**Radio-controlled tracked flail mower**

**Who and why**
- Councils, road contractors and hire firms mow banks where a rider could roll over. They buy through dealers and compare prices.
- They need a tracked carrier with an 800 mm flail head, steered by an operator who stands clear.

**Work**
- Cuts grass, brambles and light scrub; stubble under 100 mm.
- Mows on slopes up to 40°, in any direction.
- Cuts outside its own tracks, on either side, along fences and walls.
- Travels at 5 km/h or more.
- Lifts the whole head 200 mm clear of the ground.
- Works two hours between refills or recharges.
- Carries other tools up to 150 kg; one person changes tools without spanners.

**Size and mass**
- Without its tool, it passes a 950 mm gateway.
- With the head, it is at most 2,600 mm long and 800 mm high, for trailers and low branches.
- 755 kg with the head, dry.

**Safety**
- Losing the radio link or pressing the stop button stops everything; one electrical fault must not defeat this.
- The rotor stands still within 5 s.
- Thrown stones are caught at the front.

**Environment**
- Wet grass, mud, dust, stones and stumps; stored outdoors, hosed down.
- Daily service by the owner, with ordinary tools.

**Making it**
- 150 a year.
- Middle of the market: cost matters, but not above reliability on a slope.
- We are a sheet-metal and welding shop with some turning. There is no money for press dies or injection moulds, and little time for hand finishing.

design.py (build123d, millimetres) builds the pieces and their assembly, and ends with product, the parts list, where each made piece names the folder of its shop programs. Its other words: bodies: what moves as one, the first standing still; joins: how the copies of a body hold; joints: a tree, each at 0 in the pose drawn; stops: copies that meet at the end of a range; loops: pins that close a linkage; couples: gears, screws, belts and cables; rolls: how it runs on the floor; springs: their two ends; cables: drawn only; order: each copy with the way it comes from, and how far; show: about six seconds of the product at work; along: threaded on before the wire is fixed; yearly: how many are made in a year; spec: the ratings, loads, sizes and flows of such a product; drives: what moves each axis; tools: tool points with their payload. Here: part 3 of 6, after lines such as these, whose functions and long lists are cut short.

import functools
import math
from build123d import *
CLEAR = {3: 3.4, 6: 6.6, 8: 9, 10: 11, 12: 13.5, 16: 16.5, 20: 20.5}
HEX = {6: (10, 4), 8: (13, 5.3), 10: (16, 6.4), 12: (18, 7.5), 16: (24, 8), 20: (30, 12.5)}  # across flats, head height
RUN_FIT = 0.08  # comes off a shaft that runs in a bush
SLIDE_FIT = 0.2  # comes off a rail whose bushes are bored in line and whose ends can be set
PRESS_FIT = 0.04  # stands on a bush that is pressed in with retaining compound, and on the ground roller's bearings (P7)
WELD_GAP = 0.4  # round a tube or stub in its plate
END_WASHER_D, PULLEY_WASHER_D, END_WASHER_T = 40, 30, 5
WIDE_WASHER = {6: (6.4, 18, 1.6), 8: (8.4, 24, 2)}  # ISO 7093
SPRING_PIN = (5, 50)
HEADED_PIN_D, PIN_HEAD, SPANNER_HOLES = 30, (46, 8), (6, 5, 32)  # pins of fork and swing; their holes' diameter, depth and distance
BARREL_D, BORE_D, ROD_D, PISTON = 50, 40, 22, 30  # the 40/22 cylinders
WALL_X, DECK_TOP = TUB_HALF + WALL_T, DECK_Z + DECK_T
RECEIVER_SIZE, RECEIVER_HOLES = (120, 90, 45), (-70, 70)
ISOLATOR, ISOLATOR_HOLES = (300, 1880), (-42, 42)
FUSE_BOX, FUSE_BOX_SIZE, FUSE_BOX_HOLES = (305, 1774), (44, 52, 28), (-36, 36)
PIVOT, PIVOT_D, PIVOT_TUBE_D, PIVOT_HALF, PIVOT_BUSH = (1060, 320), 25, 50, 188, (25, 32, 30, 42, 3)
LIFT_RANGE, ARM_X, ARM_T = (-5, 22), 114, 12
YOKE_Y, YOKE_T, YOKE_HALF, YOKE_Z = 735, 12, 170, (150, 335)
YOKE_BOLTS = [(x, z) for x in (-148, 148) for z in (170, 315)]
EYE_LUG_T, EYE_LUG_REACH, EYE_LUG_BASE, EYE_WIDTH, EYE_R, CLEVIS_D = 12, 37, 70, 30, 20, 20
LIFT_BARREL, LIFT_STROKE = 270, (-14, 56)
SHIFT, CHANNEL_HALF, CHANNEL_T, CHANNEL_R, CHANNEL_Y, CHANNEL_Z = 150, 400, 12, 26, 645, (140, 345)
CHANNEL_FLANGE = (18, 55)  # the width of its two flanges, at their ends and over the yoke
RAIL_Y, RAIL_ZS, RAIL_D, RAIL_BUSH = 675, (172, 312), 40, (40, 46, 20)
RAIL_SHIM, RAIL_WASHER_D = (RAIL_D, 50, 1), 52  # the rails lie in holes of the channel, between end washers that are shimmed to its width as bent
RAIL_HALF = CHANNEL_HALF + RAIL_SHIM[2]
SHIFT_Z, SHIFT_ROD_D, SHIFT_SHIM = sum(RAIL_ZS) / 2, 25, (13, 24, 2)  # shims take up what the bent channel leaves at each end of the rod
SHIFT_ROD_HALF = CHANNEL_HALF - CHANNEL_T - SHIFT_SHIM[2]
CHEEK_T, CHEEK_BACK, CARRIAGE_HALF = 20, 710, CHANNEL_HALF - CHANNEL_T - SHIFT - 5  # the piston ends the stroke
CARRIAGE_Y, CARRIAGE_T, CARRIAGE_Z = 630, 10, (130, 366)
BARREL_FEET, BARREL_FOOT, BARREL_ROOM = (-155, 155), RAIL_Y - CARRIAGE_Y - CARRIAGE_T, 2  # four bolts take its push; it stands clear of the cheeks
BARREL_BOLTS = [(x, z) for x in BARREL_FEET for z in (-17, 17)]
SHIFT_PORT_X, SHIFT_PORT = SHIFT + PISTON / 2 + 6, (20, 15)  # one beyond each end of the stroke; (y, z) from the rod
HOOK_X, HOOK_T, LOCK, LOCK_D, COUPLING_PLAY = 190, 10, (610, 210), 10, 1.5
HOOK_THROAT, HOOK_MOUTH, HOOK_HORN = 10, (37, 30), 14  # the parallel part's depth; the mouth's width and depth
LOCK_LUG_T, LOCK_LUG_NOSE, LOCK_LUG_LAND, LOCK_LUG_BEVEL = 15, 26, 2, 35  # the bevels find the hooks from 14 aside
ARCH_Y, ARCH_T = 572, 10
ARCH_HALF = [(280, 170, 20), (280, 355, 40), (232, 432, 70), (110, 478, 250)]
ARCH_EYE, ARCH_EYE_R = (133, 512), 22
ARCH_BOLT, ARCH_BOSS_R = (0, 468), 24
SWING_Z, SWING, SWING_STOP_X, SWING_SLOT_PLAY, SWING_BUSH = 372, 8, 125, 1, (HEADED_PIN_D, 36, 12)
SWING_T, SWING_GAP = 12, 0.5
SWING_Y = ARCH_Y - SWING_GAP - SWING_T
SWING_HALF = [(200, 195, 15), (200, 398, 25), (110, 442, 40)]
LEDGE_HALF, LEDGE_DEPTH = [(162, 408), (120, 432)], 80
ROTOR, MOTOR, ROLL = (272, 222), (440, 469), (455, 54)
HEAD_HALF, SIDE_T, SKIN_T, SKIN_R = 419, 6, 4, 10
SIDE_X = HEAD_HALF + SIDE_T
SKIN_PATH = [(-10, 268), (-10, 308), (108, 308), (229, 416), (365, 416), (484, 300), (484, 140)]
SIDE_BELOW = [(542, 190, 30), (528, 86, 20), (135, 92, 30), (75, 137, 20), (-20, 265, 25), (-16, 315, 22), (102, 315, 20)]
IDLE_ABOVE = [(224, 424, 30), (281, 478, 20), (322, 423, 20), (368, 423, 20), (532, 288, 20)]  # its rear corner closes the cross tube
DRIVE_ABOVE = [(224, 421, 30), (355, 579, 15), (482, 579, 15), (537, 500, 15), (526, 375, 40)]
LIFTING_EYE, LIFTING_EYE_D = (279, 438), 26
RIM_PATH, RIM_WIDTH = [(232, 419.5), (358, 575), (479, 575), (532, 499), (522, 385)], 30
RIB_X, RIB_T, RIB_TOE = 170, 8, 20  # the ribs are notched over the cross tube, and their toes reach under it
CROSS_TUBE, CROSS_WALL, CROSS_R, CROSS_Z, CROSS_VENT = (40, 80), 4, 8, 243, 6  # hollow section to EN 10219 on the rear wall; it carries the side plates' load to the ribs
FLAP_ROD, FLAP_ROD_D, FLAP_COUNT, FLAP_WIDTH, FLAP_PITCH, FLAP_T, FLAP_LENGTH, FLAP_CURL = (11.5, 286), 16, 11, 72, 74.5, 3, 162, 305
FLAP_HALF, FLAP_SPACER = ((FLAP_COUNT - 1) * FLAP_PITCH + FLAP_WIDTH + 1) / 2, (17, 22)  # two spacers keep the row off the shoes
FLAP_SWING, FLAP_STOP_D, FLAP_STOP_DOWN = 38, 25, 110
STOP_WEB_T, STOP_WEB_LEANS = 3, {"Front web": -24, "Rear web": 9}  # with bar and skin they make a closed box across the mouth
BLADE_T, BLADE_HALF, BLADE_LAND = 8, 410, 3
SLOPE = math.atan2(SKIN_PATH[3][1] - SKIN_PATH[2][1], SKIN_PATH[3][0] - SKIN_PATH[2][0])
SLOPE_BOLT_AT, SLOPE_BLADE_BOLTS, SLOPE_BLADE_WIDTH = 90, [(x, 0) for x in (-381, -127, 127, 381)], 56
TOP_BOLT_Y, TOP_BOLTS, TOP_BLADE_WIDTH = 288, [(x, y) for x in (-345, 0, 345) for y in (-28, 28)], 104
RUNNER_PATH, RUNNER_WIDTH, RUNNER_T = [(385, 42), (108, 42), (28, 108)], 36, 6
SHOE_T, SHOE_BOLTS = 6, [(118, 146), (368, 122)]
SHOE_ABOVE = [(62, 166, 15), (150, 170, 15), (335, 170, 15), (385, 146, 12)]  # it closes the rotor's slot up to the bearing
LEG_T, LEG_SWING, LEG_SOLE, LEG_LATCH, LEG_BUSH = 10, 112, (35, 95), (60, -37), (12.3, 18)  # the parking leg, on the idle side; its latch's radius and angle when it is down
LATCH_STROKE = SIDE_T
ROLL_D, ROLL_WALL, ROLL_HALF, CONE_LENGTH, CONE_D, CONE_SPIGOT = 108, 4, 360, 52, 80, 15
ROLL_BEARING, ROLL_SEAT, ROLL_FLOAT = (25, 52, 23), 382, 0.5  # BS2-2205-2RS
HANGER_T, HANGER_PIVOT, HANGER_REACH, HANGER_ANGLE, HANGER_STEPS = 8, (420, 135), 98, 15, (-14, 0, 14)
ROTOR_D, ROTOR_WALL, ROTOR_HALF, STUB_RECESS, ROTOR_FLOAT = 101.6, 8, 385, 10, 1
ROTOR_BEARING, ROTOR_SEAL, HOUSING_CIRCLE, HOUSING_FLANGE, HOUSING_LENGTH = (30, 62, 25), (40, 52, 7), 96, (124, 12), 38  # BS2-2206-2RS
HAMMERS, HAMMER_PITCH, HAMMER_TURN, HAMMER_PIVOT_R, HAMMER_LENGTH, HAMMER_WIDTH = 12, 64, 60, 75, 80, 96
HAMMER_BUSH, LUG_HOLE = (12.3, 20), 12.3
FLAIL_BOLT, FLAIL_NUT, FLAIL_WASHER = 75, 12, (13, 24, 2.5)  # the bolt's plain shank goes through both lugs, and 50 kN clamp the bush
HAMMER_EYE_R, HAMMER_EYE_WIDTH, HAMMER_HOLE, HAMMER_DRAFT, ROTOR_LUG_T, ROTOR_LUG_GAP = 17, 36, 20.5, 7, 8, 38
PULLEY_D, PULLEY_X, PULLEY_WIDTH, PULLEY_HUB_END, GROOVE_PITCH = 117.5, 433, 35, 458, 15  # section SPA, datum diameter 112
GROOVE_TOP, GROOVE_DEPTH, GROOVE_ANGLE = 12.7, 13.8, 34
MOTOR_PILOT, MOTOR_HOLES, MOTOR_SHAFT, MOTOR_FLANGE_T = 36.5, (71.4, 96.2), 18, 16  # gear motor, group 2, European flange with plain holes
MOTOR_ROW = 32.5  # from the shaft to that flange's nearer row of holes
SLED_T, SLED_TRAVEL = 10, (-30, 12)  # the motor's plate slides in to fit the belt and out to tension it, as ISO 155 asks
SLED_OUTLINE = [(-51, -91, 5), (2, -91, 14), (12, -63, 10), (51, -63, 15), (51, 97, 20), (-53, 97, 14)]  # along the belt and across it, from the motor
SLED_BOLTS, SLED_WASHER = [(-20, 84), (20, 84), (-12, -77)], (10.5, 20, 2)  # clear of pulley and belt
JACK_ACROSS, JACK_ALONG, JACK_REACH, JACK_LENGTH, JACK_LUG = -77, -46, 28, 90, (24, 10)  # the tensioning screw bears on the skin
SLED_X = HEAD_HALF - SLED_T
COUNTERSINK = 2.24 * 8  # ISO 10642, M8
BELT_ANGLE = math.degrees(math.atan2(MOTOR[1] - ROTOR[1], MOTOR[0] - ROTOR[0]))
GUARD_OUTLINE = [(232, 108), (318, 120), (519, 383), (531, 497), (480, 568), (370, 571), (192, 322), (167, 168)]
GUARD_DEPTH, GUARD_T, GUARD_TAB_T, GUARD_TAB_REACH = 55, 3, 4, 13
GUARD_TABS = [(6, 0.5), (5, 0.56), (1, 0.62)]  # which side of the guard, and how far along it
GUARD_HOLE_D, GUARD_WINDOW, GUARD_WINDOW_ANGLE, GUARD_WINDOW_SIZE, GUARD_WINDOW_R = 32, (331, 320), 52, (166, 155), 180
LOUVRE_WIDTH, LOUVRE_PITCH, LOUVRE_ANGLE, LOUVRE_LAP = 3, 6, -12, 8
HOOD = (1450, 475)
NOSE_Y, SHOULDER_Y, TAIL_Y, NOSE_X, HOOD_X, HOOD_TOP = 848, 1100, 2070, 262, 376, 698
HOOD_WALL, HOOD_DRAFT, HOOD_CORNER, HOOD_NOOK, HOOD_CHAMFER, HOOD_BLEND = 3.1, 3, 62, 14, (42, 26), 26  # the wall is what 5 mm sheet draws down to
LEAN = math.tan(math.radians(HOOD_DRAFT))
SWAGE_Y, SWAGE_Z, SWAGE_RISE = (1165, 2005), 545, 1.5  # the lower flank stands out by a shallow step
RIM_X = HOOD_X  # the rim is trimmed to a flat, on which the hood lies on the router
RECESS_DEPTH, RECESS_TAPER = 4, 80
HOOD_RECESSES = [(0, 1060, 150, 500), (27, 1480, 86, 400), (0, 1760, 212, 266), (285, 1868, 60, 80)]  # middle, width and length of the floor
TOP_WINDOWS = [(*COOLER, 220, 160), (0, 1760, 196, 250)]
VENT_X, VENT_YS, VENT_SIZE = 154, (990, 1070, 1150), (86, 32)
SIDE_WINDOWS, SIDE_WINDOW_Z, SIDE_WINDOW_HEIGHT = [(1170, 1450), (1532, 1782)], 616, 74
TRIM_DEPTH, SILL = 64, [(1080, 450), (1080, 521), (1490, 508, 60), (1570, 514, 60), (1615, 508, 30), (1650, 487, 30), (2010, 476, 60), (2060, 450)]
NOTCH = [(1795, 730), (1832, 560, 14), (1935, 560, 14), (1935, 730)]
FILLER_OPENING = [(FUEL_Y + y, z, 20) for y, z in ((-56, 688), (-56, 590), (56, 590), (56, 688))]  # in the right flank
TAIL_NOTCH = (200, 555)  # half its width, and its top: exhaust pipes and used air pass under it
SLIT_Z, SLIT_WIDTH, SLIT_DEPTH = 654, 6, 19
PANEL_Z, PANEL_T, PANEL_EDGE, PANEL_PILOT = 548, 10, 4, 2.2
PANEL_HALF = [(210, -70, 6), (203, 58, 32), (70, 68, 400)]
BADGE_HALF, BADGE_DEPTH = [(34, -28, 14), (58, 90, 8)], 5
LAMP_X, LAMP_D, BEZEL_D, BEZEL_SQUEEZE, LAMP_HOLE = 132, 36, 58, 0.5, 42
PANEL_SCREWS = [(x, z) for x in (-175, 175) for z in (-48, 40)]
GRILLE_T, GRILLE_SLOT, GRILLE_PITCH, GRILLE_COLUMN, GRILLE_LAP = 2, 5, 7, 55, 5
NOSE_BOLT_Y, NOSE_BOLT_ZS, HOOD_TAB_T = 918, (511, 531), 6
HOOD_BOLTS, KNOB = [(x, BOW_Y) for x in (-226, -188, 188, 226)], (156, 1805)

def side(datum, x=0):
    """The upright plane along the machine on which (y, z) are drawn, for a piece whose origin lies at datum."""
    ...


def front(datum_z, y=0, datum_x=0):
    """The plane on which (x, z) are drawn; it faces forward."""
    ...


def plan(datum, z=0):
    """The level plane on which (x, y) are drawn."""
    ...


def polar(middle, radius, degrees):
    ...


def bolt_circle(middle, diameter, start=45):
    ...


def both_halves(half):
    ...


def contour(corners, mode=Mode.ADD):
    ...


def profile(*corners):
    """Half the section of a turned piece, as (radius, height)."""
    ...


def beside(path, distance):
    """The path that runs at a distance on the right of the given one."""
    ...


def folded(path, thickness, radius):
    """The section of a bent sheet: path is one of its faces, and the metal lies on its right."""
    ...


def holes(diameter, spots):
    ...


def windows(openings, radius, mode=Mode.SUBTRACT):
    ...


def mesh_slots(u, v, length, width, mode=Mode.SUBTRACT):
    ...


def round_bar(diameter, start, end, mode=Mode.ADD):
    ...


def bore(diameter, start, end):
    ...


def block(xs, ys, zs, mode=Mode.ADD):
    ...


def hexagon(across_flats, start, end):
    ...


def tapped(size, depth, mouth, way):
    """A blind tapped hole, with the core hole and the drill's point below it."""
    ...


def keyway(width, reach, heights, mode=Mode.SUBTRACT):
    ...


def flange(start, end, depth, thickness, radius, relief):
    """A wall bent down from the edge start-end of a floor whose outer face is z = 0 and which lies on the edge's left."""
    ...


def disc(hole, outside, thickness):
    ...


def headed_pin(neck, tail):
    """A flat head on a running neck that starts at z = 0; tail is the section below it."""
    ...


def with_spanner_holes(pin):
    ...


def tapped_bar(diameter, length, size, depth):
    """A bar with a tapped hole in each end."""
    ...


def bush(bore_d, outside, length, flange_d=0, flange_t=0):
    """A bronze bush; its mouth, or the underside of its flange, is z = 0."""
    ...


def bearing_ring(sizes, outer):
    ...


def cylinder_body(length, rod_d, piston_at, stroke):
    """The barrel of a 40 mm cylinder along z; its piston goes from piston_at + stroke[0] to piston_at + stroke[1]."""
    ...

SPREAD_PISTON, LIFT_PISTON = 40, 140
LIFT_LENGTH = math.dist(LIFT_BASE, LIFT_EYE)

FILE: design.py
def make_receiver():
    with BuildPart() as part:
        with BuildSketch():
            RectangleRounded(*RECEIVER_SIZE[:2], 10)
        extrude(amount=RECEIVER_SIZE[2], taper=2)
        with BuildSketch():
            RectangleRounded(RECEIVER_SIZE[0] + 42, 30, 8)
            holes(CLEAR[6], [(x, 0) for x in RECEIVER_HOLES])
        extrude(amount=4)
        round_bar(10, (-40, -25, RECEIVER_SIZE[2]), (-40, -25, RECEIVER_SIZE[2] + 55))  # aerial
    return part.part


def make_isolator():
    with BuildPart() as part:
        with BuildSketch():
            RectangleRounded(56, 108, 14)
            holes(CLEAR[6], [(0, y) for y in ISOLATOR_HOLES])
        extrude(amount=4)
        round_bar(56, (0, 0, 4), (0, 0, 75))
        round_bar(22, (0, 0, 75), (0, 0, 110))
        block((-6, 6), (-26, 26), (110, 132))
    return part.part


def make_fuse_box():
    with BuildPart() as part:
        with BuildSketch():
            RectangleRounded(22, 90, 8)
            holes(CLEAR[6], [(0, y) for y in FUSE_BOX_HOLES])
        extrude(amount=4)
        with BuildSketch():
            RectangleRounded(*FUSE_BOX_SIZE[:2], 5)
        extrude(amount=FUSE_BOX_SIZE[2])
    return part.part


def make_post_fuse():
    """A pole clamp with the main fuse under its cover; the origin is the foot of the post."""
    with BuildPart() as part:
        with BuildSketch():
            with Locations((13, 0)):
                RectangleRounded(56, 28, 6)
        extrude(amount=24)
        bore(17, (0, 0, 0), (0, 0, 18))
    return part.part


def make_stop_button():
    with BuildPart() as part:
        with BuildSketch(Plane.XZ):
            contour([(0, -45), (11, -45), (11, 0), (15, 0), (15, 14), (20, 14), (20, 28, 8), (0, 28)])
        revolve(axis=Axis.Z)
    return part.part


def make_button_nut():
    return disc(22, 30, 6)


# ================================================================ lift, side shift and coupling
def make_pivot_pin():
    return tapped_bar(PIVOT_D - RUN_FIT, 2 * WALL_X - 1, 12, 23)


def make_pivot_tube():
    r, seat, deep = 15, PIVOT_BUSH[1] / 2, PIVOT_HALF - PIVOT_BUSH[2] - 2
    with BuildPart() as part:
        with BuildSketch(Plane.XZ):
            half = [(r, deep), (seat, deep), (seat, PIVOT_HALF, 0.5), (PIVOT_TUBE_D / 2, PIVOT_HALF, 1)]
            profile(*half, *((c[0], -c[1], *c[2:]) for c in reversed(half)))
        revolve(axis=Axis.Z)
    return part.part


def make_pivot_bush():
    return bush(*PIVOT_BUSH)


def make_lift_arm():
    root = YOKE_Y + YOKE_T
    with BuildPart() as part:
        with BuildSketch(side(PIVOT)):
            contour([(root, YOKE_Z[0] + 15), (root + 60, YOKE_Z[0] + 15, 40), (PIVOT[0] + 42, PIVOT[1] - 28, 38), (PIVOT[0] + 42, PIVOT[1] + 44, 38), (root, YOKE_Z[1] - 8)])
            holes(PIVOT_TUBE_D + WELD_GAP, [PIVOT])
            holes(70, [(root + 90, 270)])
        extrude(amount=ARM_T / 2, both=True)
    return part.part

def make_lift_yoke():
    with BuildPart() as part:
        with BuildSketch(front(SHIFT_Z)):
            contour(both_halves([(YOKE_HALF, YOKE_Z[0], 15), (YOKE_HALF, YOKE_Z[1], 15)]))
            holes(12, YOKE_BOLTS)
        extrude(amount=-YOKE_T)
    return part.part


def cylinder_eye(z):
    round_bar(2 * EYE_R, (-EYE_WIDTH / 2, 0, z), (EYE_WIDTH / 2, 0, z))
    bore(CLEVIS_D, (-EYE_WIDTH, 0, z), (EYE_WIDTH, 0, z))


def make_lift_barrel():
    """Its eye is the origin."""
    with BuildPart() as part:
        cylinder_body(LIFT_BARREL, ROD_D, LIFT_PISTON, LIFT_STROKE)
        for k in (-1, 1):
            block((k * EYE_WIDTH / 2, k * BARREL_D), (-BARREL_D, BARREL_D), (0, 45), Mode.SUBTRACT)
        cylinder_eye(0)
    return part.part


def make_lift_rod():
    with BuildPart() as part:
        round_bar(BORE_D - 0.1, (0, 0, LIFT_PISTON), (0, 0, LIFT_PISTON + PISTON))
        round_bar(ROD_D, (0, 0, LIFT_PISTON), (0, 0, LIFT_LENGTH))
        cylinder_eye(LIFT_LENGTH)
    return part.part


CLEVIS_GRIP = EYE_WIDTH + 2 + 2 * EYE_LUG_T
CLEVIS_CROSS = CLEVIS_GRIP - EYE_LUG_T / 2


def clevis_pin_blank():
    r = (CLEVIS_D - RUN_FIT) / 2
    with BuildPart() as part:
        with BuildSketch(Plane.XZ):
            profile((0, -CLEVIS_GRIP - 4), (r, -CLEVIS_GRIP - 4, 1.5), (r, 0), (14, 0), (14, 5, 1), (0, 5))
        revolve(axis=Axis.Z)
    return part.part


def make_clevis_pin():
    with BuildPart() as part:
        add(clevis_pin_blank())
        bore(SPRING_PIN[0], (-CLEVIS_D, 0, -CLEVIS_CROSS), (CLEVIS_D, 0, -CLEVIS_CROSS))
    return part.part


def make_shift_channel():
    with BuildPart() as part:
        with BuildSketch(plan((0, YOKE_Y), CHANNEL_Z[0] - SHIFT_Z)):
            folded(both_halves([(-CHANNEL_HALF, CHANNEL_Y), (-CHANNEL_HALF, YOKE_Y)]), CHANNEL_T, CHANNEL_R)
        extrude(amount=CHANNEL_Z[1] - CHANNEL_Z[0])
        for x, z in YOKE_BOLTS:
            bore(CLEAR[12], (x, 0, z - SHIFT_Z), (x, -CHANNEL_T, z - SHIFT_Z))
        for z, diameter in (*((z, RAIL_D) for z in RAIL_ZS), (SHIFT_Z, CLEAR[12])):
            bore(diameter, (-CHANNEL_HALF, RAIL_Y - YOKE_Y, z - SHIFT_Z), (CHANNEL_HALF, RAIL_Y - YOKE_Y, z - SHIFT_Z))
    return part.part


def make_channel_flange():
    """One is welded on each edge of the channel's web, which is then stiff against the head's push."""
    end = CHANNEL_HALF - CHANNEL_R - CHANNEL_T
    with BuildPart() as part:
        with BuildSketch():
            contour(both_halves([(end, -CHANNEL_T), (end, CHANNEL_FLANGE[0] - CHANNEL_T, 6), (YOKE_HALF, CHANNEL_FLANGE[1] - CHANNEL_T, 100)]))
        extrude(amount=CHANNEL_T)
    return part.part


def make_shift_rail():
    return tapped_bar(RAIL_D - SLIDE_FIT, 2 * RAIL_HALF, 12, 23)


def make_rail_washer():
    return disc(CLEAR[12], RAIL_WASHER_D, END_WASHER_T)


def make_rail_shim():
    return disc(*RAIL_SHIM)


def make_shim_pack():
    return disc(*SHIFT_SHIM)


def make_rail_bush():
    return bush(*RAIL_BUSH)


def make_carriage_plate():
    with BuildPart() as part:
        with BuildSketch(front(SHIFT_Z)):
            contour(both_halves([(CARRIAGE_HALF + 10, CARRIAGE_Z[0], 10), (CARRIAGE_HALF + 10, CARRIAGE_Z[1], 10)]))
            windows([(0, SHIFT_Z, 250, 120)], 30)
            holes(CLEAR[10], [(x, SHIFT_Z + z) for x, z in BARREL_BOLTS])
        extrude(amount=-CARRIAGE_T)
    return part.part


def make_carriage_cheek():
    root = CARRIAGE_Y + CARRIAGE_T
    with BuildPart() as part:
        with BuildSketch(side((RAIL_Y, SHIFT_Z))):
            contour([(root, CHANNEL_Z[0]), (CHEEK_BACK, CHANNEL_Z[0], 25), (CHEEK_BACK, CHANNEL_Z[1], 25), (root, CHANNEL_Z[1])])
            holes(RAIL_BUSH[1], [(RAIL_Y, z) for z in RAIL_ZS])
            with Locations((RAIL_Y + 30, SHIFT_Z)):
                SlotCenterToCenter(60, SHIFT_ROD_D + 2, mode=Mode.SUBTRACT)
        extrude(amount=CHEEK_T / 2, both=True)
    return part.part


def make_shift_barrel():
    half = CARRIAGE_HALF - CHEEK_T - BARREL_ROOM
    with BuildPart() as part:
        round_bar(BARREL_D, (0, 0, -half), (0, 0, half))
        for z in BARREL_FEET:
            block((-30, 30), (0, BARREL_FOOT), (z - 20, z + 20))
        for along, beside_it in BARREL_BOLTS:
            bore(10, (beside_it, BARREL_FOOT, along), (beside_it, BARREL_FOOT - 17, along))
        bore(BORE_D, (0, 0, -SHIFT - PISTON / 2), (0, 0, SHIFT + PISTON / 2))
        bore(SHIFT_ROD_D + 0.1, (0, 0, -half), (0, 0, half))
        bore(BORE_D - 8, (0, 0, -SHIFT_PORT_X - 4), (0, 0, SHIFT_PORT_X + 4))
        for z in (-SHIFT_PORT_X, SHIFT_PORT_X):
            bore(6, (0, 0, z), (2 * SHIFT_PORT[1], -2 * SHIFT_PORT[0], z))
    return part.part


def make_shift_rod():
    with BuildPart() as part:
        round_bar(SHIFT_ROD_D, (0, 0, -SHIFT_ROD_HALF), (0, 0, SHIFT_ROD_HALF))
        round_bar(BORE_D - 0.1, (0, 0, -PISTON / 2), (0, 0, PISTON / 2))
        for k in (-1, 1):
            bore(12, (0, 0, k * SHIFT_ROD_HALF), (0, 0, k * (SHIFT_ROD_HALF - 22)))
    return part.part


def lock_lug_blank():
    """Its hole is the origin, its foot lies towards +y, and z = 0 is its inner face."""
    with BuildPart() as part:
        with BuildSketch():
            contour(both_halves([(18, -LOCK_LUG_NOSE, 8), (30, CARRIAGE_Y - LOCK[0])]))
            holes(LOCK_D + COUPLING_PLAY, [(0, 0)])
        extrude(amount=LOCK_LUG_T)
    return part.part


def make_lock_lug():
    with BuildPart() as part:
        add(lock_lug_blank())
        split(bisect_by=Plane(origin=(0, -LOCK_LUG_NOSE, LOCK_LUG_LAND)).rotated((LOCK_LUG_BEVEL, 0, 0)), keep=Keep.BOTTOM)
    return part.part


def make_coupling_hook():
    root, near, far, top = ARCH_Y + ARCH_T, CARRIAGE_Y, CARRIAGE_Y + CARRIAGE_T + 1, CARRIAGE_Z[1]
    with BuildPart() as part:
        with BuildSketch(side(LOCK)):
            tip = (near + HOOK_MOUTH[0], top - HOOK_MOUTH[1])
            contour([(root, LOCK[1] - 32), (near, LOCK[1] - 32, 12), (near, top), (far, top), (far, top - HOOK_THROAT, 10), (*tip, 3), (tip[0] + HOOK_HORN, tip[1] + 4, 5),
                     (tip[0] + HOOK_HORN, top + 22, 30), (root, top + 30)])
            holes(16, [LOCK])
        extrude(amount=HOOK_T / 2, both=True)
    return part.part


def make_lock_pin():
    """A sprung indexing plunger: it screws into the hook, and its pin stands in the carriage's lug."""
    with BuildPart() as part:
        with BuildSketch(Plane.XZ):
            profile((0, -HOOK_T - 12), (LOCK_D / 2, -HOOK_T - 12, 1), (LOCK_D / 2, -HOOK_T), (8, -HOOK_T), (8, 22), (15, 26), (15, 34, 2), (0, 34))
        revolve(axis=Axis.Z)
        hexagon(19, (0, 0, 0), (0, 0, 8))
    return part.part


def make_arch_bracket():
    with BuildPart() as part:
        with BuildSketch(front(SWING_Z)):
            contour(both_halves(ARCH_HALF))
            x, z = ARCH_EYE
            contour([(x - 34, z - 60), (x + 34, z - 60), (x + ARCH_EYE_R, z + ARCH_EYE_R, 20), (x - ARCH_EYE_R, z + ARCH_EYE_R, 20)])
            with Locations(ARCH_BOLT):
                Circle(ARCH_BOSS_R)
            holes(22, [ARCH_EYE])
            holes(CLEAR[12], [ARCH_BOLT])
            holes(CLEAR[20], [(k * SWING_STOP_X, SWING_Z) for k in (-1, 0, 1)])
            windows([(0, 265, 240, 90)], 30)
        extrude(amount=-ARCH_T)
    return part.part


def swing_pin_blank():
    """z = 0 is the shoulder that seats on the bracket; the tail is M20."""
    end = -ARCH_T - 27
    return headed_pin(SWING_T + 2 * SWING_GAP, [(0, end), (10, end, 1.5), (10, 0)])


def make_swing_pin():
    return with_spanner_holes(swing_pin_blank())


def make_swing_bush():
    return bush(*SWING_BUSH)


# ================================================================ flail head
SLOPE_OUT = Vector(0, -math.sin(SLOPE), math.cos(SLOPE))
SLOPE_SPOT = Vector(0, *polar(SKIN_PATH[2], SLOPE_BOLT_AT, math.degrees(SLOPE)))
TOP_Z = SKIN_PATH[3][1]
HANGER_BOLTS = [HANGER_PIVOT, polar(HANGER_PIVOT, HANGER_REACH, HANGER_ANGLE)]
MOTOR_BOLTS = [(j * MOTOR_HOLES[0] / 2, row - MOTOR_ROW) for j in (-1, 1) for row in (0, MOTOR_HOLES[1])]
FLAP_STOP = polar(polar(FLAP_ROD, FLAP_STOP_DOWN, FLAP_SWING - 90), FLAP_T + FLAP_STOP_D / 2 - FLAP_ROD[0], FLAP_SWING)
LIP = Vector(FLAP_ROD[0] - SKIN_PATH[0][0] - SKIN_T, FLAP_ROD[1] - SKIN_PATH[0][1])  # from the lip's edge, which stops the flaps outward, to their rod
FLAP_RANGE = [math.degrees(math.atan2(LIP.Y, LIP.X) - math.acos(FLAP_ROD[0] / LIP.length)), FLAP_SWING]
LEG_PIVOT = SHOE_BOLTS[0]
LATCH_SPOTS = [polar(LEG_PIVOT, LEG_LATCH[0], LEG_LATCH[1] + turn) for turn in (LEG_SWING, 0)]  # stowed and down


def off_motor(along, beside_belt):
    """The (y, z) of a place that is given along the belt and across it."""
    return polar(polar(MOTOR, along, BELT_ANGLE), beside_belt, BELT_ANGLE + 90)


def guard_tab_spot(edge, share):
    """Where a tab's bolt stands, and the direction, in degrees, in which the tab leaves the guard."""
    a, b = GUARD_OUTLINE[edge], GUARD_OUTLINE[(edge + 1) % len(GUARD_OUTLINE)]
    along = math.degrees(math.atan2(b[1] - a[1], b[0] - a[0]))
    return polar(polar(a, share * math.dist(a, b), along), GUARD_TAB_REACH, along - 90), along - 90


def make_head_skin():
    origin = Vector(0, *ROTOR)
    with BuildPart() as part:
        with BuildSketch(side(ROTOR)):
            folded(SKIN_PATH, SKIN_T, SKIN_R)
        extrude(amount=HEAD_HALF, both=True)
        for x, _ in SLOPE_BLADE_BOLTS:
            spot = SLOPE_SPOT + (x, 0, 0) - origin
            bore(CLEAR[8], spot, spot - SLOPE_OUT * SKIN_T)
        for x, y in TOP_BOLTS:
            spot = Vector(x, TOP_BOLT_Y + y, TOP_Z) - origin
            bore(CLEAR[8], spot, spot - (0, 0, SKIN_T))
    return part.part


def side_plate_holes():
    holes(CLEAR[10], bolt_circle(ROTOR, HOUSING_CIRCLE))
    holes(CLEAR[8], [FLAP_ROD])
    holes(CLEAR[12], [*SHOE_BOLTS, HANGER_PIVOT, *(polar(HANGER_PIVOT, HANGER_REACH, HANGER_ANGLE + step) for step in HANGER_STEPS)])


def make_idle_side_plate():
    with BuildPart() as part:
        with BuildSketch(side(ROTOR)):
            contour(SIDE_BELOW + IDLE_ABOVE)
            side_plate_holes()
            holes(LIFTING_EYE_D, [LIFTING_EYE])
            holes(FLAP_STOP_D + WELD_GAP, [FLAP_STOP])
            holes(LOCK_D + 0.5, LATCH_SPOTS)
        extrude(amount=SIDE_T / 2, both=True)
    return part.part


def make_drive_side_plate():
    with BuildPart() as part:
        with BuildSketch(side(ROTOR)):
            contour(SIDE_BELOW + DRIVE_ABOVE)
            side_plate_holes()
            holes(48, [ROTOR])
            with Locations((ROTOR[0], ROTOR[1] - 100)):
                Rectangle(ROTOR_BEARING[0] + 4, 200, mode=Mode.SUBTRACT)  # the rotor drops out through this
            for (along, beside_belt), width in (((0, 0), 26), *((spot, CLEAR[10]) for spot in SLED_BOLTS)):
                with Locations(off_motor(along + sum(SLED_TRAVEL) / 2, beside_belt)):
                    SlotCenterToCenter(SLED_TRAVEL[1] - SLED_TRAVEL[0], width, rotation=BELT_ANGLE, mode=Mode.SUBTRACT)
            holes(6, [guard_tab_spot(*tab)[0] for tab in GUARD_TABS])
        extrude(amount=SIDE_T / 2, both=True)
    return part.part


def make_tower_rim():
    with BuildPart() as part:
        with BuildSketch(side(MOTOR)):
            folded(RIM_PATH, SKIN_T, SKIN_R)
        extrude(amount=-RIM_WIDTH)
    return part.part


def make_cross_tube():
    """Its end is z = 0. The hole in its underside vents and drains it."""
    depth, height = CROSS_TUBE
    with BuildPart() as part:
        with BuildSketch():
            RectangleRounded(depth, height, CROSS_R)
            RectangleRounded(depth - 2 * CROSS_WALL, height - 2 * CROSS_WALL, CROSS_R - CROSS_WALL, mode=Mode.SUBTRACT)
        extrude(amount=2 * HEAD_HALF)
        bore(CROSS_VENT, (0, 0, HEAD_HALF), (0, -height / 2, HEAD_HALF))
    return part.part


def make_head_rib():
    knee, foot, (depth, height) = SKIN_PATH[5], SWING_HALF[0][1] + 8, CROSS_TUBE
    start, toe = [a + 0.45 * (b - a) for a, b in zip(SKIN_PATH[4], knee)], CROSS_Z - height / 2 - RIB_TOE
    with BuildPart() as part:
        with BuildSketch(side(knee)):
            contour([tuple(start), (*knee, SKIN_R + SKIN_T), (knee[0], toe), (knee[0] + depth, toe, 20), (SWING_Y, foot), (SWING_Y, SWING_HALF[1][1]), (start[0] + 8, start[1] + 10, 5)])
            windows([(knee[0], CROSS_Z, 2 * depth, height + WELD_GAP)], CROSS_R)
        extrude(amount=RIB_T / 2, both=True)
    return part.part


def make_swing_plate():
    with BuildPart() as part:
        with BuildSketch(front(SWING_Z)):
            contour(both_halves(SWING_HALF))
            holes(SWING_BUSH[1], [(0, SWING_Z)])
            sweep_half = SWING - math.degrees(SWING_SLOT_PLAY / SWING_STOP_X)
            for middle in (0, 180):
                with BuildLine(mode=Mode.PRIVATE) as way:
                    CenterArc((0, SWING_Z), SWING_STOP_X, middle - sweep_half, 2 * sweep_half)
                SlotArc(way.wire(), HEADED_PIN_D + 2 * SWING_SLOT_PLAY, mode=Mode.SUBTRACT)
        extrude(amount=-SWING_T)
    return part.part


def make_swing_ledge():
    with BuildPart() as part:
        with BuildSketch(front(SWING_Z)):
            folded(both_halves(LEDGE_HALF)[::-1], SKIN_T, SKIN_R)
        extrude(amount=LEDGE_DEPTH)
    return part.part


def blade_blank(width):
    with BuildPart() as part:
        with BuildSketch():
            Rectangle(2 * BLADE_HALF, width)
        extrude(amount=BLADE_T)
    return part.part


def counter_blade(width, bolts):
    """It lies against the housing with z = 0; the edge that the hammers meet is at -y, and the screws' heads lie flush."""
    with BuildPart() as part:
        add(blade_blank(width))
        chamfer(part.edges().filter_by(Axis.X).group_by(Axis.Y)[0].sort_by(Axis.Z)[0], BLADE_T - BLADE_LAND)
        with Locations(Plane.XY.offset(BLADE_T)), Locations(*bolts):
            CounterSinkHole(CLEAR[8] / 2, COUNTERSINK / 2, counter_sink_angle=90)
    return part.part


def make_counter_blade():
    return counter_blade(SLOPE_BLADE_WIDTH, SLOPE_BLADE_BOLTS)


def make_wear_blade():
    return counter_blade(TOP_BLADE_WIDTH, TOP_BOLTS)


def make_flap():
    """The origin is the middle of its eye."""
    r = FLAP_ROD[0]
    with BuildPart() as part:
        with BuildSketch(Plane.YZ):
            Circle(r)
            Circle(r - FLAP_T, mode=Mode.SUBTRACT)
            Polygon((0, 0), (-2 * r, 0), (-2 * r, -2 * r), polar((0, 0), 2 * r, 180 - FLAP_CURL), align=None, mode=Mode.SUBTRACT)
            with Locations((-r, 0)):
                Rectangle(FLAP_T, FLAP_LENGTH, align=(Align.MIN, Align.MAX))
        extrude(amount=FLAP_WIDTH / 2, both=True)
        fillet(part.edges().filter_by(Axis.Y).group_by(Axis.Z)[0], 4)
    return part.part


def make_flap_rod():
    return tapped_bar(FLAP_ROD_D, 2 * HEAD_HALF, 8, 16)


def make_flap_spacer():
    return disc(*FLAP_SPACER, HEAD_HALF - FLAP_HALF)


def make_flap_stop():
    """It stands out of the idle side plate, where it also stops the parking leg."""
    with BuildPart() as part:
        round_bar(FLAP_STOP_D, (0, 0, 0), (0, 0, HEAD_HALF + SIDE_X + LEG_T))
    return part.part


def stop_web(lean):
    """It stands on the flap stop, whose axis is the origin, and reaches along +y to the skin. The hole vents the box."""
    lean, rise = math.radians(lean), SKIN_PATH[1][1] - SKIN_T - FLAP_STOP[1]
    reach = math.floor(10 * (rise - STOP_WEB_T / 2 * abs(math.sin(lean))) / math.cos(lean)) / 10
    with BuildPart() as part:
        with BuildSketch():
            contour(both_halves([(HEAD_HALF, FLAP_STOP_D / 2), (HEAD_HALF, reach)]))
            holes(4, [(0, FLAP_STOP_D)])
        extrude(amount=STOP_WEB_T / 2, both=True)
    return part.part


def make_front_web():
    return stop_web(STOP_WEB_LEANS["Front web"])


def make_rear_web():
    return stop_web(STOP_WEB_LEANS["Rear web"])


def make_parking_leg():
    """Drawn down, past centre; it then holds the unhooked head level. The origin is its pivot."""
    down = math.degrees(math.atan2(FLAP_STOP[1] - LEG_PIVOT[1], FLAP_STOP[0] - LEG_PIVOT[0]))
    stowed = down - LEG_SWING
    horn = lambda angle, reach, hand: polar(polar(LEG_PIVOT, reach, angle), FLAP_STOP_D / 2, angle + 90 * hand)
    with BuildPart() as part:
        with BuildSketch(side(LEG_PIVOT)):
            contour([(LEG_SOLE[0], 0, 5), (LEG_SOLE[1], 0, 5), (LEG_SOLE[1], 30, 20), (128, 90, 15), (186, 86, 22), (*horn(stowed, 80, -1), 6), (*horn(stowed, 26, -1), 3),
                     (*polar(LEG_PIVOT, 36, stowed + 20), 10), (*polar(LEG_PIVOT, 36, down - 20), 10), (*horn(down, 26, 1), 3), (*horn(down, 80, 1), 6), (48, 172, 15),
                     (78, 115, 40), (LEG_SOLE[0], 20, 15)])
            holes(LEG_BUSH[1] + 0.5, [LEG_PIVOT])
            holes(16, LATCH_SPOTS[1:])
        extrude(amount=-LEG_T)
    return part.part


def make_leg_bush():
    """The shoe's front bolt clamps it, and the leg swings on it."""
    return disc(*LEG_BUSH, LEG_T + 0.5)


def make_leg_latch():
    """The body of a sprung indexing plunger; z = 0 lies on the leg."""
    with BuildPart() as part:
        round_bar(16, (0, 0, -LEG_T), (0, 0, 26))
        hexagon(19, (0, 0, 0), (0, 0, 8))
        bore(LOCK_D + 0.1, (0, 0, -LEG_T), (0, 0, 26))
        bore(13.1, (0, 0, 4), (0, 0, 8 + LATCH_STROKE))
    return part.part


def make_leg_latch_pin():
    tip = -LEG_T - LATCH_STROKE + 0.5
    with BuildPart() as part:
        with BuildSketch(Plane.XZ):
            profile((0, tip), (LOCK_D / 2, tip, 1), (LOCK_D / 2, 4), (6.5, 4), (6.5, 8), (LOCK_D / 2, 8), (LOCK_D / 2, 26.5), (15, 30), (15, 38, 2), (0, 38))
        revolve(axis=Axis.Z)
    return part.part


def make_wide_washer_m8():
    return disc(*WIDE_WASHER[8])


def make_wide_washer_m6():
    return disc(*WIDE_WASHER[6])


def make_pulley_washer():
    return disc(CLEAR[8], PULLEY_WASHER_D, END_WASHER_T)


def make_shoe_plate():
    sole = beside(RUNNER_PATH, RUNNER_T)
    with BuildPart() as part:
        with BuildSketch(side(RUNNER_PATH[1])):
            contour([sole[0], (*sole[1], 15), sole[2], *SHOE_ABOVE])
            holes(HOUSING_FLANGE[0] + 1, [ROTOR])
            holes(CLEAR[12], SHOE_BOLTS)
        extrude(amount=SHOE_T / 2, both=True)
    return part.part


def make_shoe_runner():
    with BuildPart() as part:
        with BuildSketch(side(RUNNER_PATH[1])):
            folded(RUNNER_PATH, RUNNER_T, 15)
        extrude(amount=RUNNER_WIDTH / 2, both=True)
    return part.part


def make_roll_tube():
    return disc(ROLL_D - 2 * ROLL_WALL, ROLL_D, 2 * ROLL_HALF)


def make_roll_cone(stock=0):
    """z = 0 meets the tube's end; stock stands in the seat until the welded roller is ground."""
    spigot, seat, tight = ROLL_D / 2 - ROLL_WALL - WELD_GAP / 2, ROLL_SEAT - ROLL_HALF, (ROLL_BEARING[1] - PRESS_FIT) / 2 - stock
    with BuildPart() as part:
        with BuildSketch(Plane.XZ):
            profile((22, -CONE_SPIGOT), (spigot, -CONE_SPIGOT, 1), (spigot, 0), (ROLL_D / 2, 0), (ROLL_D / 2, 6), (CONE_D / 2, CONE_LENGTH), (tight, CONE_LENGTH, 1 + stock),
                    (tight, seat), (22, seat))
        revolve(axis=Axis.Z)
    return part.part


def make_roll_bearing_inner():
    return bearing_ring(ROLL_BEARING, False)


def make_roll_bearing_outer():
    return bearing_ring(ROLL_BEARING, True)


def make_roll_stub():
    r, length = ROLL_BEARING[0] / 2, SIDE_X - ROLL_SEAT
    with BuildPart() as part:
        with BuildSketch(Plane.XZ):
            profile((0, 0), (r, 0, 1), (r, ROLL_BEARING[2] + ROLL_FLOAT), (16, ROLL_BEARING[2] + ROLL_FLOAT), (16, length, 1), (0, length))
        revolve(axis=Axis.Z)
        tapped(12, 21, (0, 0, length), (0, 0, -1))
    return part.part


def make_roll_hanger():
    pivot, setting = HANGER_BOLTS
    with BuildPart() as part:
        with BuildSketch(side(ROLL)):
            contour([(ROLL[0] - 24, ROLL[1] - 26, 22), (ROLL[0] + 24, ROLL[1] - 26, 22), (setting[0] + 32, setting[1] + 26, 20), (pivot[0] - 26, pivot[1] + 18, 20)])
            holes(CLEAR[12], [ROLL, *HANGER_BOLTS])
        extrude(amount=HANGER_T / 2, both=True)
    return part.part


def make_rotor_tube():
    return disc(ROTOR_D - 2 * ROTOR_WALL, ROTOR_D, 2 * ROTOR_HALF)


ROTOR_SEAT = HEAD_HALF - ROTOR_BEARING[2]
ROTOR_SEATS = {1: ROTOR_SEAT, -1: ROTOR_SEAT - ROTOR_FLOAT}  # the drive end is located by a ring; the idle end floats both ways
JOURNALS = {1: ROTOR_BEARING[0], -1: ROTOR_BEARING[0] + 0.02}  # clamped by the pulley, and pressed in
ROTOR_KEY, MOTOR_KEY = (8, 18.3), (6, 11.8)  # DIN 6885: width, and the keyway's reach from the axis
ROTOR_KEY_AT, ROTOR_KEY_LENGTH = 45, 28


def rotor_stub(hand, stock=0):
    """z = 0 is the bearing's shoulder; stock stands on the journal until the welded rotor is ground."""
    plug, face = ROTOR_D / 2 - ROTOR_WALL - WELD_GAP / 2, ROTOR_HALF - STUB_RECESS - ROTOR_SEATS[hand]
    r, end = JOURNALS[hand] / 2 + stock, PULLEY_HUB_END - 1 - ROTOR_SEAT if hand > 0 else ROTOR_BEARING[2]
    with BuildPart() as part:
        with BuildSketch(Plane.XZ):
            profile((0, face - 20), (plug, face - 20, 1), (plug, face), (ROTOR_SEAL[0] / 2, face), (ROTOR_SEAL[0] / 2, 0, 1), (r, 0), (r, end, 1 + stock), (0, end))
        revolve(axis=Axis.Z)
        if hand > 0:
            tapped(12, 23, (0, 0, end), (0, 0, -1))
            with BuildSketch(Plane.YZ.offset(JOURNALS[hand] / 2 - 4)):
                with Locations((0, ROTOR_KEY_AT)):
                    SlotOverall(ROTOR_KEY_LENGTH, ROTOR_KEY[0], rotation=90)
            extrude(amount=5, mode=Mode.SUBTRACT)
    return part.part


def make_idle_stub():
    return rotor_stub(-1)


def make_drive_stub():
    return rotor_stub(1)


def make_locating_ring():
    return disc(54, ROTOR_BEARING[1] - 0.6, 2 * ROTOR_FLOAT)


def make_hammer_bush():
    """The bolt clamps it between the lugs, and the hammer swings on it."""
    return disc(*HAMMER_BUSH, ROTOR_LUG_GAP)


def make_flail_washer():
    return disc(*FLAIL_WASHER)


def make_flail_nut():
    with BuildPart() as part:
        hexagon(HEX[12][0], (0, 0, 0), (0, 0, FLAIL_NUT))
        bore(12, (0, 0, 0), (0, 0, FLAIL_NUT))
    return part.part


def make_rotor_key():
    with BuildPart() as part:
        with BuildSketch(Plane.YZ.offset(ROTOR_BEARING[0] / 2 - 4)):
            SlotOverall(ROTOR_KEY_LENGTH - 0.2, ROTOR_KEY[0] - 0.02, rotation=90)
        extrude(amount=7)
    return part.part


def make_rotor_lug():
    """The origin lies on the rotor's axis, the hole along +y."""
    with BuildPart() as part:
        with BuildSketch(Plane.YZ):
            contour([(40, -25), (HAMMER_PIVOT_R + 16, -15, 15), (HAMMER_PIVOT_R + 16, 15, 15), (40, 25)])
            Circle(ROTOR_D / 2, mode=Mode.SUBTRACT)
            holes(LUG_HOLE, [(HAMMER_PIVOT_R, 0)])
        extrude(amount=ROTOR_LUG_T / 2, both=True)
    return part.part


def hammer_forging():
    """It hangs from the origin along +y and strikes towards +z; the dies part at z = 0."""
    eye, blade = HAMMER_EYE_WIDTH / 2, HAMMER_WIDTH / 2
    with BuildPart() as flanks:
        with BuildSketch():
            contour(both_halves([(eye, -30), (eye, 28, 20), (blade, 60, 10), (blade, HAMMER_LENGTH + 10)]))
        extrude(amount=24, taper=HAMMER_DRAFT)
        mirror(about=Plane.XY)
    with BuildPart() as part:
        with BuildSketch(Plane.YZ):
            Circle(HAMMER_EYE_R)
            contour([(0, -8), (30, -6, 20), (HAMMER_LENGTH - 2, -6, 4), (HAMMER_LENGTH, 0), (HAMMER_LENGTH - 3, 21, 0.6), (58, 6, 20), (30, 6, 20), (0, 8)])
        extrude(amount=HAMMER_WIDTH, both=True)
        add(flanks.part, mode=Mode.INTERSECT)
    return part.part


def make_hammer():
    with BuildPart() as part:
        add(hammer_forging())
        bore(HAMMER_HOLE, (-HAMMER_WIDTH, 0, 0), (HAMMER_WIDTH, 0, 0))
    return part.part


def make_rotor_housing():
    """z = 0 lies on the side plate. Its nose reaches into the rotor tube, so that grass cannot wind on the shaft."""
    seat, seal, length, deep = ROTOR_BEARING[1] / 2, ROTOR_SEAL[1] / 2, HOUSING_LENGTH, ROTOR_BEARING[2] + 2 * ROTOR_FLOAT
    flange_r, flange_t = HOUSING_FLANGE[0] / 2, HOUSING_FLANGE[1]
    with BuildPart() as part:
        with BuildSketch(Plane.XZ):
            profile((seal, -length, 0.5), (40, -length, 1), (40, -flange_t), (flange_r, -flange_t, 1), (flange_r, 0, 1), (seat, 0, 0.5), (seat, -deep), (seal, -deep))
        revolve(axis=Axis.Z)
        for spot in bolt_circle((0, 0), HOUSING_CIRCLE):
            bore(10, (*spot, 0), (*spot, -flange_t))
    return part.part


def make_rotor_bearing_inner():
    return bearing_ring(ROTOR_BEARING, False)


def make_rotor_bearing_outer():
    return bearing_ring(ROTOR_BEARING, True)


def make_rotor_seal():
    return disc(ROTOR_SEAL[0], ROTOR_SEAL[1] + PRESS_FIT, ROTOR_SEAL[2])


GROOVE_XS = [PULLEY_X + PULLEY_WIDTH / 2 + k * GROOVE_PITCH / 2 for k in (-1, 1)]


def groove_half(depth):
    return GROOVE_TOP / 2 - depth * math.tan(math.radians(GROOVE_ANGLE / 2))


def pulley(shaft, key, hub_x):
    """z = 0 is the inner face of its rim."""
    r, hub, end = PULLEY_D / 2, hub_x - PULLEY_X, PULLEY_HUB_END - PULLEY_X
    grooves = [(r - depth, x - PULLEY_X + k * groove_half(depth)) for x in GROOVE_XS for k, depth in ((-1, 0), (-1, GROOVE_DEPTH), (1, GROOVE_DEPTH), (1, 0))]
    with BuildPart() as part:
        with BuildSketch(Plane.XZ):
            profile((shaft / 2, hub, 0.5), (22, hub, 2), (22, 0), (r, 0, 1), *grooves, (r, PULLEY_WIDTH, 1), (30, PULLEY_WIDTH, 1), (30, end), (shaft / 2, end))
        revolve(axis=Axis.Z)
        keyway(*key, (hub, end))
    return part.part


def make_rotor_pulley():
    return pulley(ROTOR_BEARING[0], ROTOR_KEY, HEAD_HALF)


def make_motor_pulley():
    return pulley(MOTOR_SHAFT, MOTOR_KEY, SIDE_X + 2)


def make_belt():
    """Two SPA ribs under one band; the origin is the rotor pulley's."""
    r, span, deep = PULLEY_D / 2, math.dist(ROTOR, MOTOR), 10
    ribs = [(r + 0.5 - depth, x - PULLEY_X + k * groove_half(depth - 0.5)) for x in GROOVE_XS for k, depth in ((-1, 0), (-1, deep), (1, deep), (1, 0))]
    section = [*ribs, (r + 3, ribs[-1][1]), (r + 3, ribs[0][1])]
    with BuildPart() as part:
        with BuildSketch(Plane.YZ):
            contour(section)
        extrude(amount=span / 2)
        with BuildSketch(Plane.YZ):
            contour(section)
        revolve(axis=Axis.Z, revolution_arc=90)
        mirror(about=Plane.XZ)
        mirror(about=Plane.YZ.offset(span / 2))
    return part.part


MOTOR_PORTS = {  # each hose's ferrule on the rotor motor: where it starts and where the hose leaves it
    "pressure": ((225, 440, 527), (165, 440, 527)),
    "return": ((205, 485, 492), (160, 476, 508)),
    "drain": ((205, 405, 440), (160, 402, 452)),
}
GAUGE_POINT = (166, 492, 540)


def make_motor_sled():
    """Its x runs along the belt, and z = 0 carries the motor; the countersunk screws lie flush against the side plate."""
    with BuildPart() as part:
        add(sled_blank())
        with Locations(Plane.XY.offset(SLED_T)), Locations(*MOTOR_BOLTS):
            CounterSinkHole(CLEAR[8] / 2, COUNTERSINK / 2, counter_sink_angle=90)
    return part.part


def sled_blank():
    with BuildPart() as part:
        with BuildSketch():
            contour(SLED_OUTLINE)
            holes(MOTOR_PILOT + 0.3, [(0, 0)])
            holes(10, SLED_BOLTS)
        extrude(amount=SLED_T)
    return part.part


def make_jack_lug():
    """Its hole is the origin, and its foot lies towards +x."""
    half = JACK_LUG[0] / 2
    with BuildPart() as part:
        with BuildSketch():
            contour([(JACK_REACH, -half), (JACK_REACH, half), (-half, half, half - 1), (-half, -half, half - 1)])
            Circle(5, mode=Mode.SUBTRACT)
        extrude(amount=JACK_LUG[1])
    return part.part


def make_sled_washer():
    return disc(*SLED_WASHER)


def make_jam_nut():
    with BuildPart() as part:
        hexagon(HEX[10][0], (0, 0, 0), (0, 0, 5))
        bore(10, (0, 0, 0), (0, 0, 5))
    return part.part

def make_rotor_motor():
    """The origin is on the shaft's axis, at the face of its flange; it comes with its three hose fittings and a gauge point."""
    origin = Vector(SLED_X, *MOTOR)
    with BuildPart() as part:
        with BuildSketch(Plane.YZ.rotated((BELT_ANGLE, 0, 0))):
            windows([(0, MOTOR_HOLES[1] / 2 - MOTOR_ROW, 90, 116)], 10, Mode.ADD)
            holes(CLEAR[8], MOTOR_BOLTS)
        extrude(amount=-MOTOR_FLANGE_T)
        round_bar(MOTOR_PILOT, (0, 0, 0), (5, 0, 0))
        round_bar(70, (-MOTOR_FLANGE_T, 0, 0), (-60, 0, 0))  # outrigger bearing
        for x, length, size in ((-60, 16, (86, 94)), (-76, 70, (80, 88)), (-146, 20, (86, 94))):
            with BuildSketch(Plane.YZ.offset(x)):
                RectangleRounded(*size, 16)
            extrude(amount=-length)
        for y, z in ((y, z) for y in (-29, 29) for z in (-33, 33)):
            hexagon(15, (-166, y, z), (-172, y, z))  # the cover's screws
        for z in (-16, 16):
            block((-146, -76), (-43, -39), (z - 4, z + 4))  # ribs of the extruded body
        block((-145, -85), (38, 72), (-34, 22))  # braking valve and make-up check, in one block across its ports
        for x in (-130, -100):
            hexagon(22, (x, 72, -6), (x, 86, -6))
        gauge = Vector(GAUGE_POINT) - origin
        round_bar(16, (-160, 15, 20), gauge)
        round_bar(24, gauge - (0, 14, 0), gauge + (0, 14, 0))
        top = Vector(292, *MOTOR_PORTS["pressure"][0][1:]) - origin
        round_bar(30, top - (0, 0, 30), top + (0, 0, 14))
        hexagon(24, top + (0, 0, 14), top + (0, 0, 24))
        round_bar(33, top + (22, 0, 0), top - (45, 0, 0))
        round_bar(38, top - (20, 0, 0), top - (36, 0, 0))
        hexagon(30, top - (45, 0, 0), top - (67, 0, 0))
        for name, (start, end) in MOTOR_PORTS.items():
            start, end = Vector(start) - origin, Vector(end) - origin
            round_bar(22 if name == "drain" else 27, start, end)
            if name != "pressure":
                round_bar(15, start + (end - start) * 0.1, (-160, start.Y * 0.55, start.Z * 0.8 - 8))
        bore(22.1, (5, 0, 0), (-25, 0, 0))
        bore(40.1, (-19.95, 0, 0), (-50.05, 0, 0))
    return part.part


def make_motor_shaft():
    """z = 0 is the motor's flange."""
    shoulder, end = SIDE_X + 2 - SLED_X, PULLEY_HUB_END - SLED_X - 1
    with BuildPart() as part:
        with BuildSketch(Plane.XZ):
            profile((0, -50), (20, -50), (20, -20), (11, -20), (11, shoulder), (MOTOR_SHAFT / 2 - 0.01, shoulder), (MOTOR_SHAFT / 2 - 0.01, end, 0.5), (0, end))
        revolve(axis=Axis.Z)
        keyway(MOTOR_KEY[0] - 0.04, MOTOR_KEY[1] - 0.3, (shoulder + 3, end - 3), Mode.ADD)
        bore(8, (0, 0, end), (0, 0, end - 20))
    return part.part


def make_belt_guard():
    """Its face is z = 0, with the rotor's axis as the origin; x and y are the machine's y and z."""
    corners = [(y - ROTOR[0], z - ROTOR[1]) for y, z in GUARD_OUTLINE]
    bend, slit = 2 * GUARD_T, 0.8
    floor = beside([corners[-1], *corners, corners[0]], -bend)[1:-1]
    (length, width), rim = GUARD_WINDOW_SIZE, []
    with BuildSketch() as window:
        Rectangle(length, width)
        holes(2 * GUARD_WINDOW_R, [(k * (length / 2 + math.sqrt(GUARD_WINDOW_R**2 - width**2 / 4)), 0) for k in (-1, 1)])
        fillet(window.vertices(), 2)
    with BuildPart() as part:
        for k, (start, end) in enumerate(zip(corners, corners[1:] + corners[:1])):
            a, b, along = Vector(*floor[k]), Vector(*floor[(k + 1) % len(floor)]), (Vector(*end) - Vector(*start)).normalized()
            rim.append((start, end, ((a - Vector(*start)).dot(along) + slit, (Vector(*end) - b).dot(along) + slit)))
        with BuildSketch() as face:
            contour(floor)
            Circle(GUARD_HOLE_D / 2, mode=Mode.SUBTRACT)
            with Locations(Pos(GUARD_WINDOW[0] - ROTOR[0], GUARD_WINDOW[1] - ROTOR[1]) * Rot(0, 0, GUARD_WINDOW_ANGLE)):
                add(window.sketch, mode=Mode.SUBTRACT)
        extrude(face.sketch, amount=-GUARD_T)
        for start, end, relief in rim:
            flange(start, end, GUARD_DEPTH, GUARD_T, GUARD_T, relief)
    return part.part


def make_guard_grille():
    """It lies behind the guard's window, with its x along the belt."""
    length, width = GUARD_WINDOW_SIZE
    lean = math.radians(LOUVRE_ANGLE - GUARD_WINDOW_ANGLE)
    along, count = Vector(math.cos(lean), math.sin(lean)), int(math.hypot(length, width) / LOUVRE_PITCH / 2)
    with BuildPart() as part:
        with BuildSketch():
            RectangleRounded(length + 2 * LOUVRE_LAP, width + 2 * LOUVRE_LAP, 6)
            for k in range(-count, count + 1):
                middle = Vector(-along.Y, along.X) * k * LOUVRE_PITCH
                spans = [sorted((end * size / 2 - at) / way for end in (-1, 1)) for size, at, way in zip((length, width), middle, along)]
                start, end = max(span[0] for span in spans), min(span[1] for span in spans)
                if end - start > 5 * LOUVRE_WIDTH:
                    with Locations(middle + along * (start + end) / 2):
                        SlotOverall(round(end - start), LOUVRE_WIDTH, rotation=math.degrees(lean), mode=Mode.SUBTRACT)
        extrude(amount=-GRILLE_T)
    return part.part


def make_guard_plug():
    """It keeps fingers from the rotor's end bolt."""
    r = GUARD_HOLE_D / 2
    with BuildPart() as part:
        with BuildSketch(Plane.XZ):
            profile((0, -GUARD_T - 2), (r - 1, -GUARD_T - 2), (r + 0.8, -GUARD_T), (r, -GUARD_T), (r, 0), (r + 2, 0), (r + 2, 1.5, 1), (0, 1.5))
        revolve(axis=Axis.Z)
    return part.part


def make_guard_tab():
    with BuildPart() as part:
        with BuildSketch():
            contour([(-GUARD_TAB_REACH, -20), (10, -14, 8), (10, 14, 8), (-GUARD_TAB_REACH, 20)])
            Circle(CLEAR[6] / 2, mode=Mode.SUBTRACT)
        extrude(amount=GUARD_TAB_T)
    return part.part


# ================================================================ hood, rear guard and couplers
@functools.cache
def hood_body(inset, drop=0):
    """The hood's outer shape, or with an inset the room under it, carried on downward by drop."""
    grow, height = drop * LEAN - inset, HOOD_TOP - HOOD[1] - inset
    half = [(NOSE_X + grow, NOSE_Y - grow, HOOD_CORNER + grow), (NOSE_X + grow, SHOULDER_Y - grow, HOOD_NOOK - grow),
            (HOOD_X + grow, SHOULDER_Y - grow, HOOD_CORNER + grow), (HOOD_X + grow, TAIL_Y + grow, HOOD_CORNER + grow)]
    wide, high = HOOD_CHAMFER
    knee_z = HOOD_TOP - HOOD[1] - high
    knee = beside([(0, 0), (knee_z * LEAN, knee_z), (knee_z * LEAN + wide, knee_z + high)], inset)[1][1]
    with BuildPart() as part:
        with BuildSketch(plan((0, HOOD[0]), -drop)):
            contour(both_halves(half))
        extrude(amount=knee + drop, taper=HOOD_DRAFT)
        extrude(part.faces().sort_by(Axis.Z)[-1], amount=height - knee, taper=math.degrees(math.atan2(wide, high)))
        fillet([e for e in part.edges() if e.bounding_box().min.Z > height / 2 and e.bounding_box().size.Z < 1], HOOD_BLEND - inset)
        wider = 2 * inset * math.tan(math.radians(90 - RECESS_TAPER) / 2)
        for x, y, width, length in HOOD_RECESSES:
            with BuildSketch(plan((0, HOOD[0]), height - RECESS_DEPTH)):
                windows([(x, y, width + wider, length + wider)], 12, Mode.ADD)
            extrude(amount=2 * RECESS_DEPTH, taper=-RECESS_TAPER, mode=Mode.SUBTRACT)
        for hand in (-1, 1):
            wall = flank(hand, HOOD_X, sum(SWAGE_Y) / 2, HOOD[1], inset)
            with BuildSketch(Plane(wall.origin - Vector(0, *HOOD), wall.x_dir, wall.z_dir)):
                RectangleRounded(SWAGE_Y[1] - SWAGE_Y[0], 2 * (SWAGE_Z - HOOD[1]), 20)
            extrude(amount=SWAGE_RISE, taper=RECESS_TAPER)
        split(bisect_by=Plane.XY.offset(-drop))
    return part.part


def nose_face(depth=0):
    """The front of the hood, seen from outside, with the lamp panel's middle as its origin."""
    out = Vector(0, -1, LEAN).normalized()
    return Plane(origin=Vector(0, NOSE_Y + (PANEL_Z - HOOD[1]) * LEAN, PANEL_Z) - out * depth, x_dir=(1, 0, 0), z_dir=out)


def flank(hand, half_width, y, z, depth=0):
    """A plane on the hood's leaning side, with its x along the machine."""
    out = Vector(hand, 0, LEAN).normalized()
    return Plane(origin=Vector(hand * (half_width - (z - HOOD[1]) * LEAN), y, z) - out * depth, x_dir=(0, hand, 0), z_dir=out)


SIDE_OPENINGS = {hand: [((a + b) / 2, SIDE_WINDOW_Z, b - a, SIDE_WINDOW_HEIGHT) for a, b in SIDE_WINDOWS[:count]] for hand, count in ((1, 2), (-1, 1))}
VENTS = [(k * VENT_X, y, *VENT_SIZE) for k in (-1, 1) for y in VENT_YS]
NOSE_HOLES = [*((spot, 3.2) for spot in PANEL_SCREWS), *(((k * LAMP_X, 0), LAMP_HOLE + 4) for k in (-1, 1))]
KNOBS = [(k * KNOB[0], KNOB[1]) for k in (-1, 1)]


@functools.cache
def make_hood():
    origin = Vector(0, *HOOD)
    with BuildPart() as part:
        add(hood_body(0))
        add(hood_body(HOOD_WALL, 5), mode=Mode.SUBTRACT)
        with BuildSketch(plan((0, HOOD[0]), HOOD_TOP - HOOD[1] + 1)):
            windows(TOP_WINDOWS + VENTS, 12, Mode.ADD)
            with Locations(*HOOD_BOLTS, *KNOBS):
                Circle(CLEAR[8] / 2)
        extrude(amount=-20, mode=Mode.SUBTRACT)
        for hand in (-1, 1):
            with BuildSketch(side(HOOD, hand * HOOD_X)):
                contour(SILL)
                windows(SIDE_OPENINGS[hand], 12, Mode.ADD)
                contour(NOTCH if hand > 0 else FILLER_OPENING)
            extrude(amount=-hand * TRIM_DEPTH, mode=Mode.SUBTRACT)
            split(bisect_by=side(HOOD, hand * RIM_X), keep=Keep.BOTTOM if hand > 0 else Keep.TOP)
            for z in NOSE_BOLT_ZS:
                bore(CLEAR[6], *(flank(hand, NOSE_X, NOSE_BOLT_Y, z, depth).origin - origin for depth in (-1, 5)))
        with BuildSketch(front(HOOD[1], NOSE_Y - HOOD[0])):
            with Locations((0, SLIT_Z)):
                Rectangle(2 * NOSE_X, SLIT_WIDTH)
        extrude(amount=-SLIT_DEPTH, mode=Mode.SUBTRACT)
        block((-TAIL_NOTCH[0], TAIL_NOTCH[0]), (TAIL_Y - HOOD[0] - 20, TAIL_Y - HOOD[0] + 1), (-1, TAIL_NOTCH[1] - HOOD[1]), Mode.SUBTRACT)
        for spot, diameter in NOSE_HOLES:
            bore(diameter, *(nose_face(depth).from_local_coords(spot) - origin for depth in (-1, 5)))
    return part.part


def make_lamp_panel():
    with BuildPart() as sheet:
        with BuildSketch():
            Rectangle(3 * PANEL_HALF[0][0], 3 * BADGE_HALF[1][1])
        extrude(amount=PANEL_T)
        with BuildSketch(Plane.XY.offset(PANEL_T)):
            contour(both_halves(BADGE_HALF))
        extrude(amount=-BADGE_DEPTH, mode=Mode.SUBTRACT)
        fillet(sheet.faces().sort_by(Axis.Z)[-1].inner_wires()[0].edges(), PANEL_EDGE)
    with BuildPart() as part:
        with BuildSketch():
            contour(both_halves(PANEL_HALF))
        extrude(amount=PANEL_T)
        fillet(part.faces().sort_by(Axis.Z)[-1].edges(), PANEL_EDGE)
        add(sheet.part, mode=Mode.INTERSECT)
        for x in (-LAMP_X, LAMP_X):
            bore(LAMP_HOLE, (x, 0, 0), (x, 0, PANEL_T))
        for spot in PANEL_SCREWS:
            bore(PANEL_PILOT, (*spot, 0), (*spot, PANEL_T - 2.5))
    return part.part


def make_lamp_bezel():
    inner, outer = LAMP_D / 2 - BEZEL_SQUEEZE, LAMP_HOLE / 2 + BEZEL_SQUEEZE
    with BuildPart() as part:
        with BuildSketch(Plane.XZ):
            contour([(inner, -PANEL_T), (outer, -PANEL_T), (outer, 0), (BEZEL_D / 2, 0), (BEZEL_D / 2, 5, 4), (inner, 5, 2)])
        revolve(axis=Axis.Z)
    return part.part


def make_lamp():
    with BuildPart() as part:
        with BuildSketch(Plane.XZ):
            contour([(0, -34), (LAMP_D / 2, -34, 3), (LAMP_D / 2, 2, 2), (10, 2), (8, 5, 5), (0, 5)])
        revolve(axis=Axis.Z)
    return part.part


def grille(length, width, openings):
    """A panel with rows of slots behind each opening (u, v, length, width)."""
    with BuildPart() as part:
        with BuildSketch():
            RectangleRounded(length, width, 6)
            for opening in openings:
                mesh_slots(*opening)
        extrude(amount=-GRILLE_T)
    return part.part


def make_side_grille():
    *_, length, height = SIDE_OPENINGS[1][0]
    return grille(length + 2 * GRILLE_LAP, height + 2 * GRILLE_LAP, [(0, 0, length, height)])
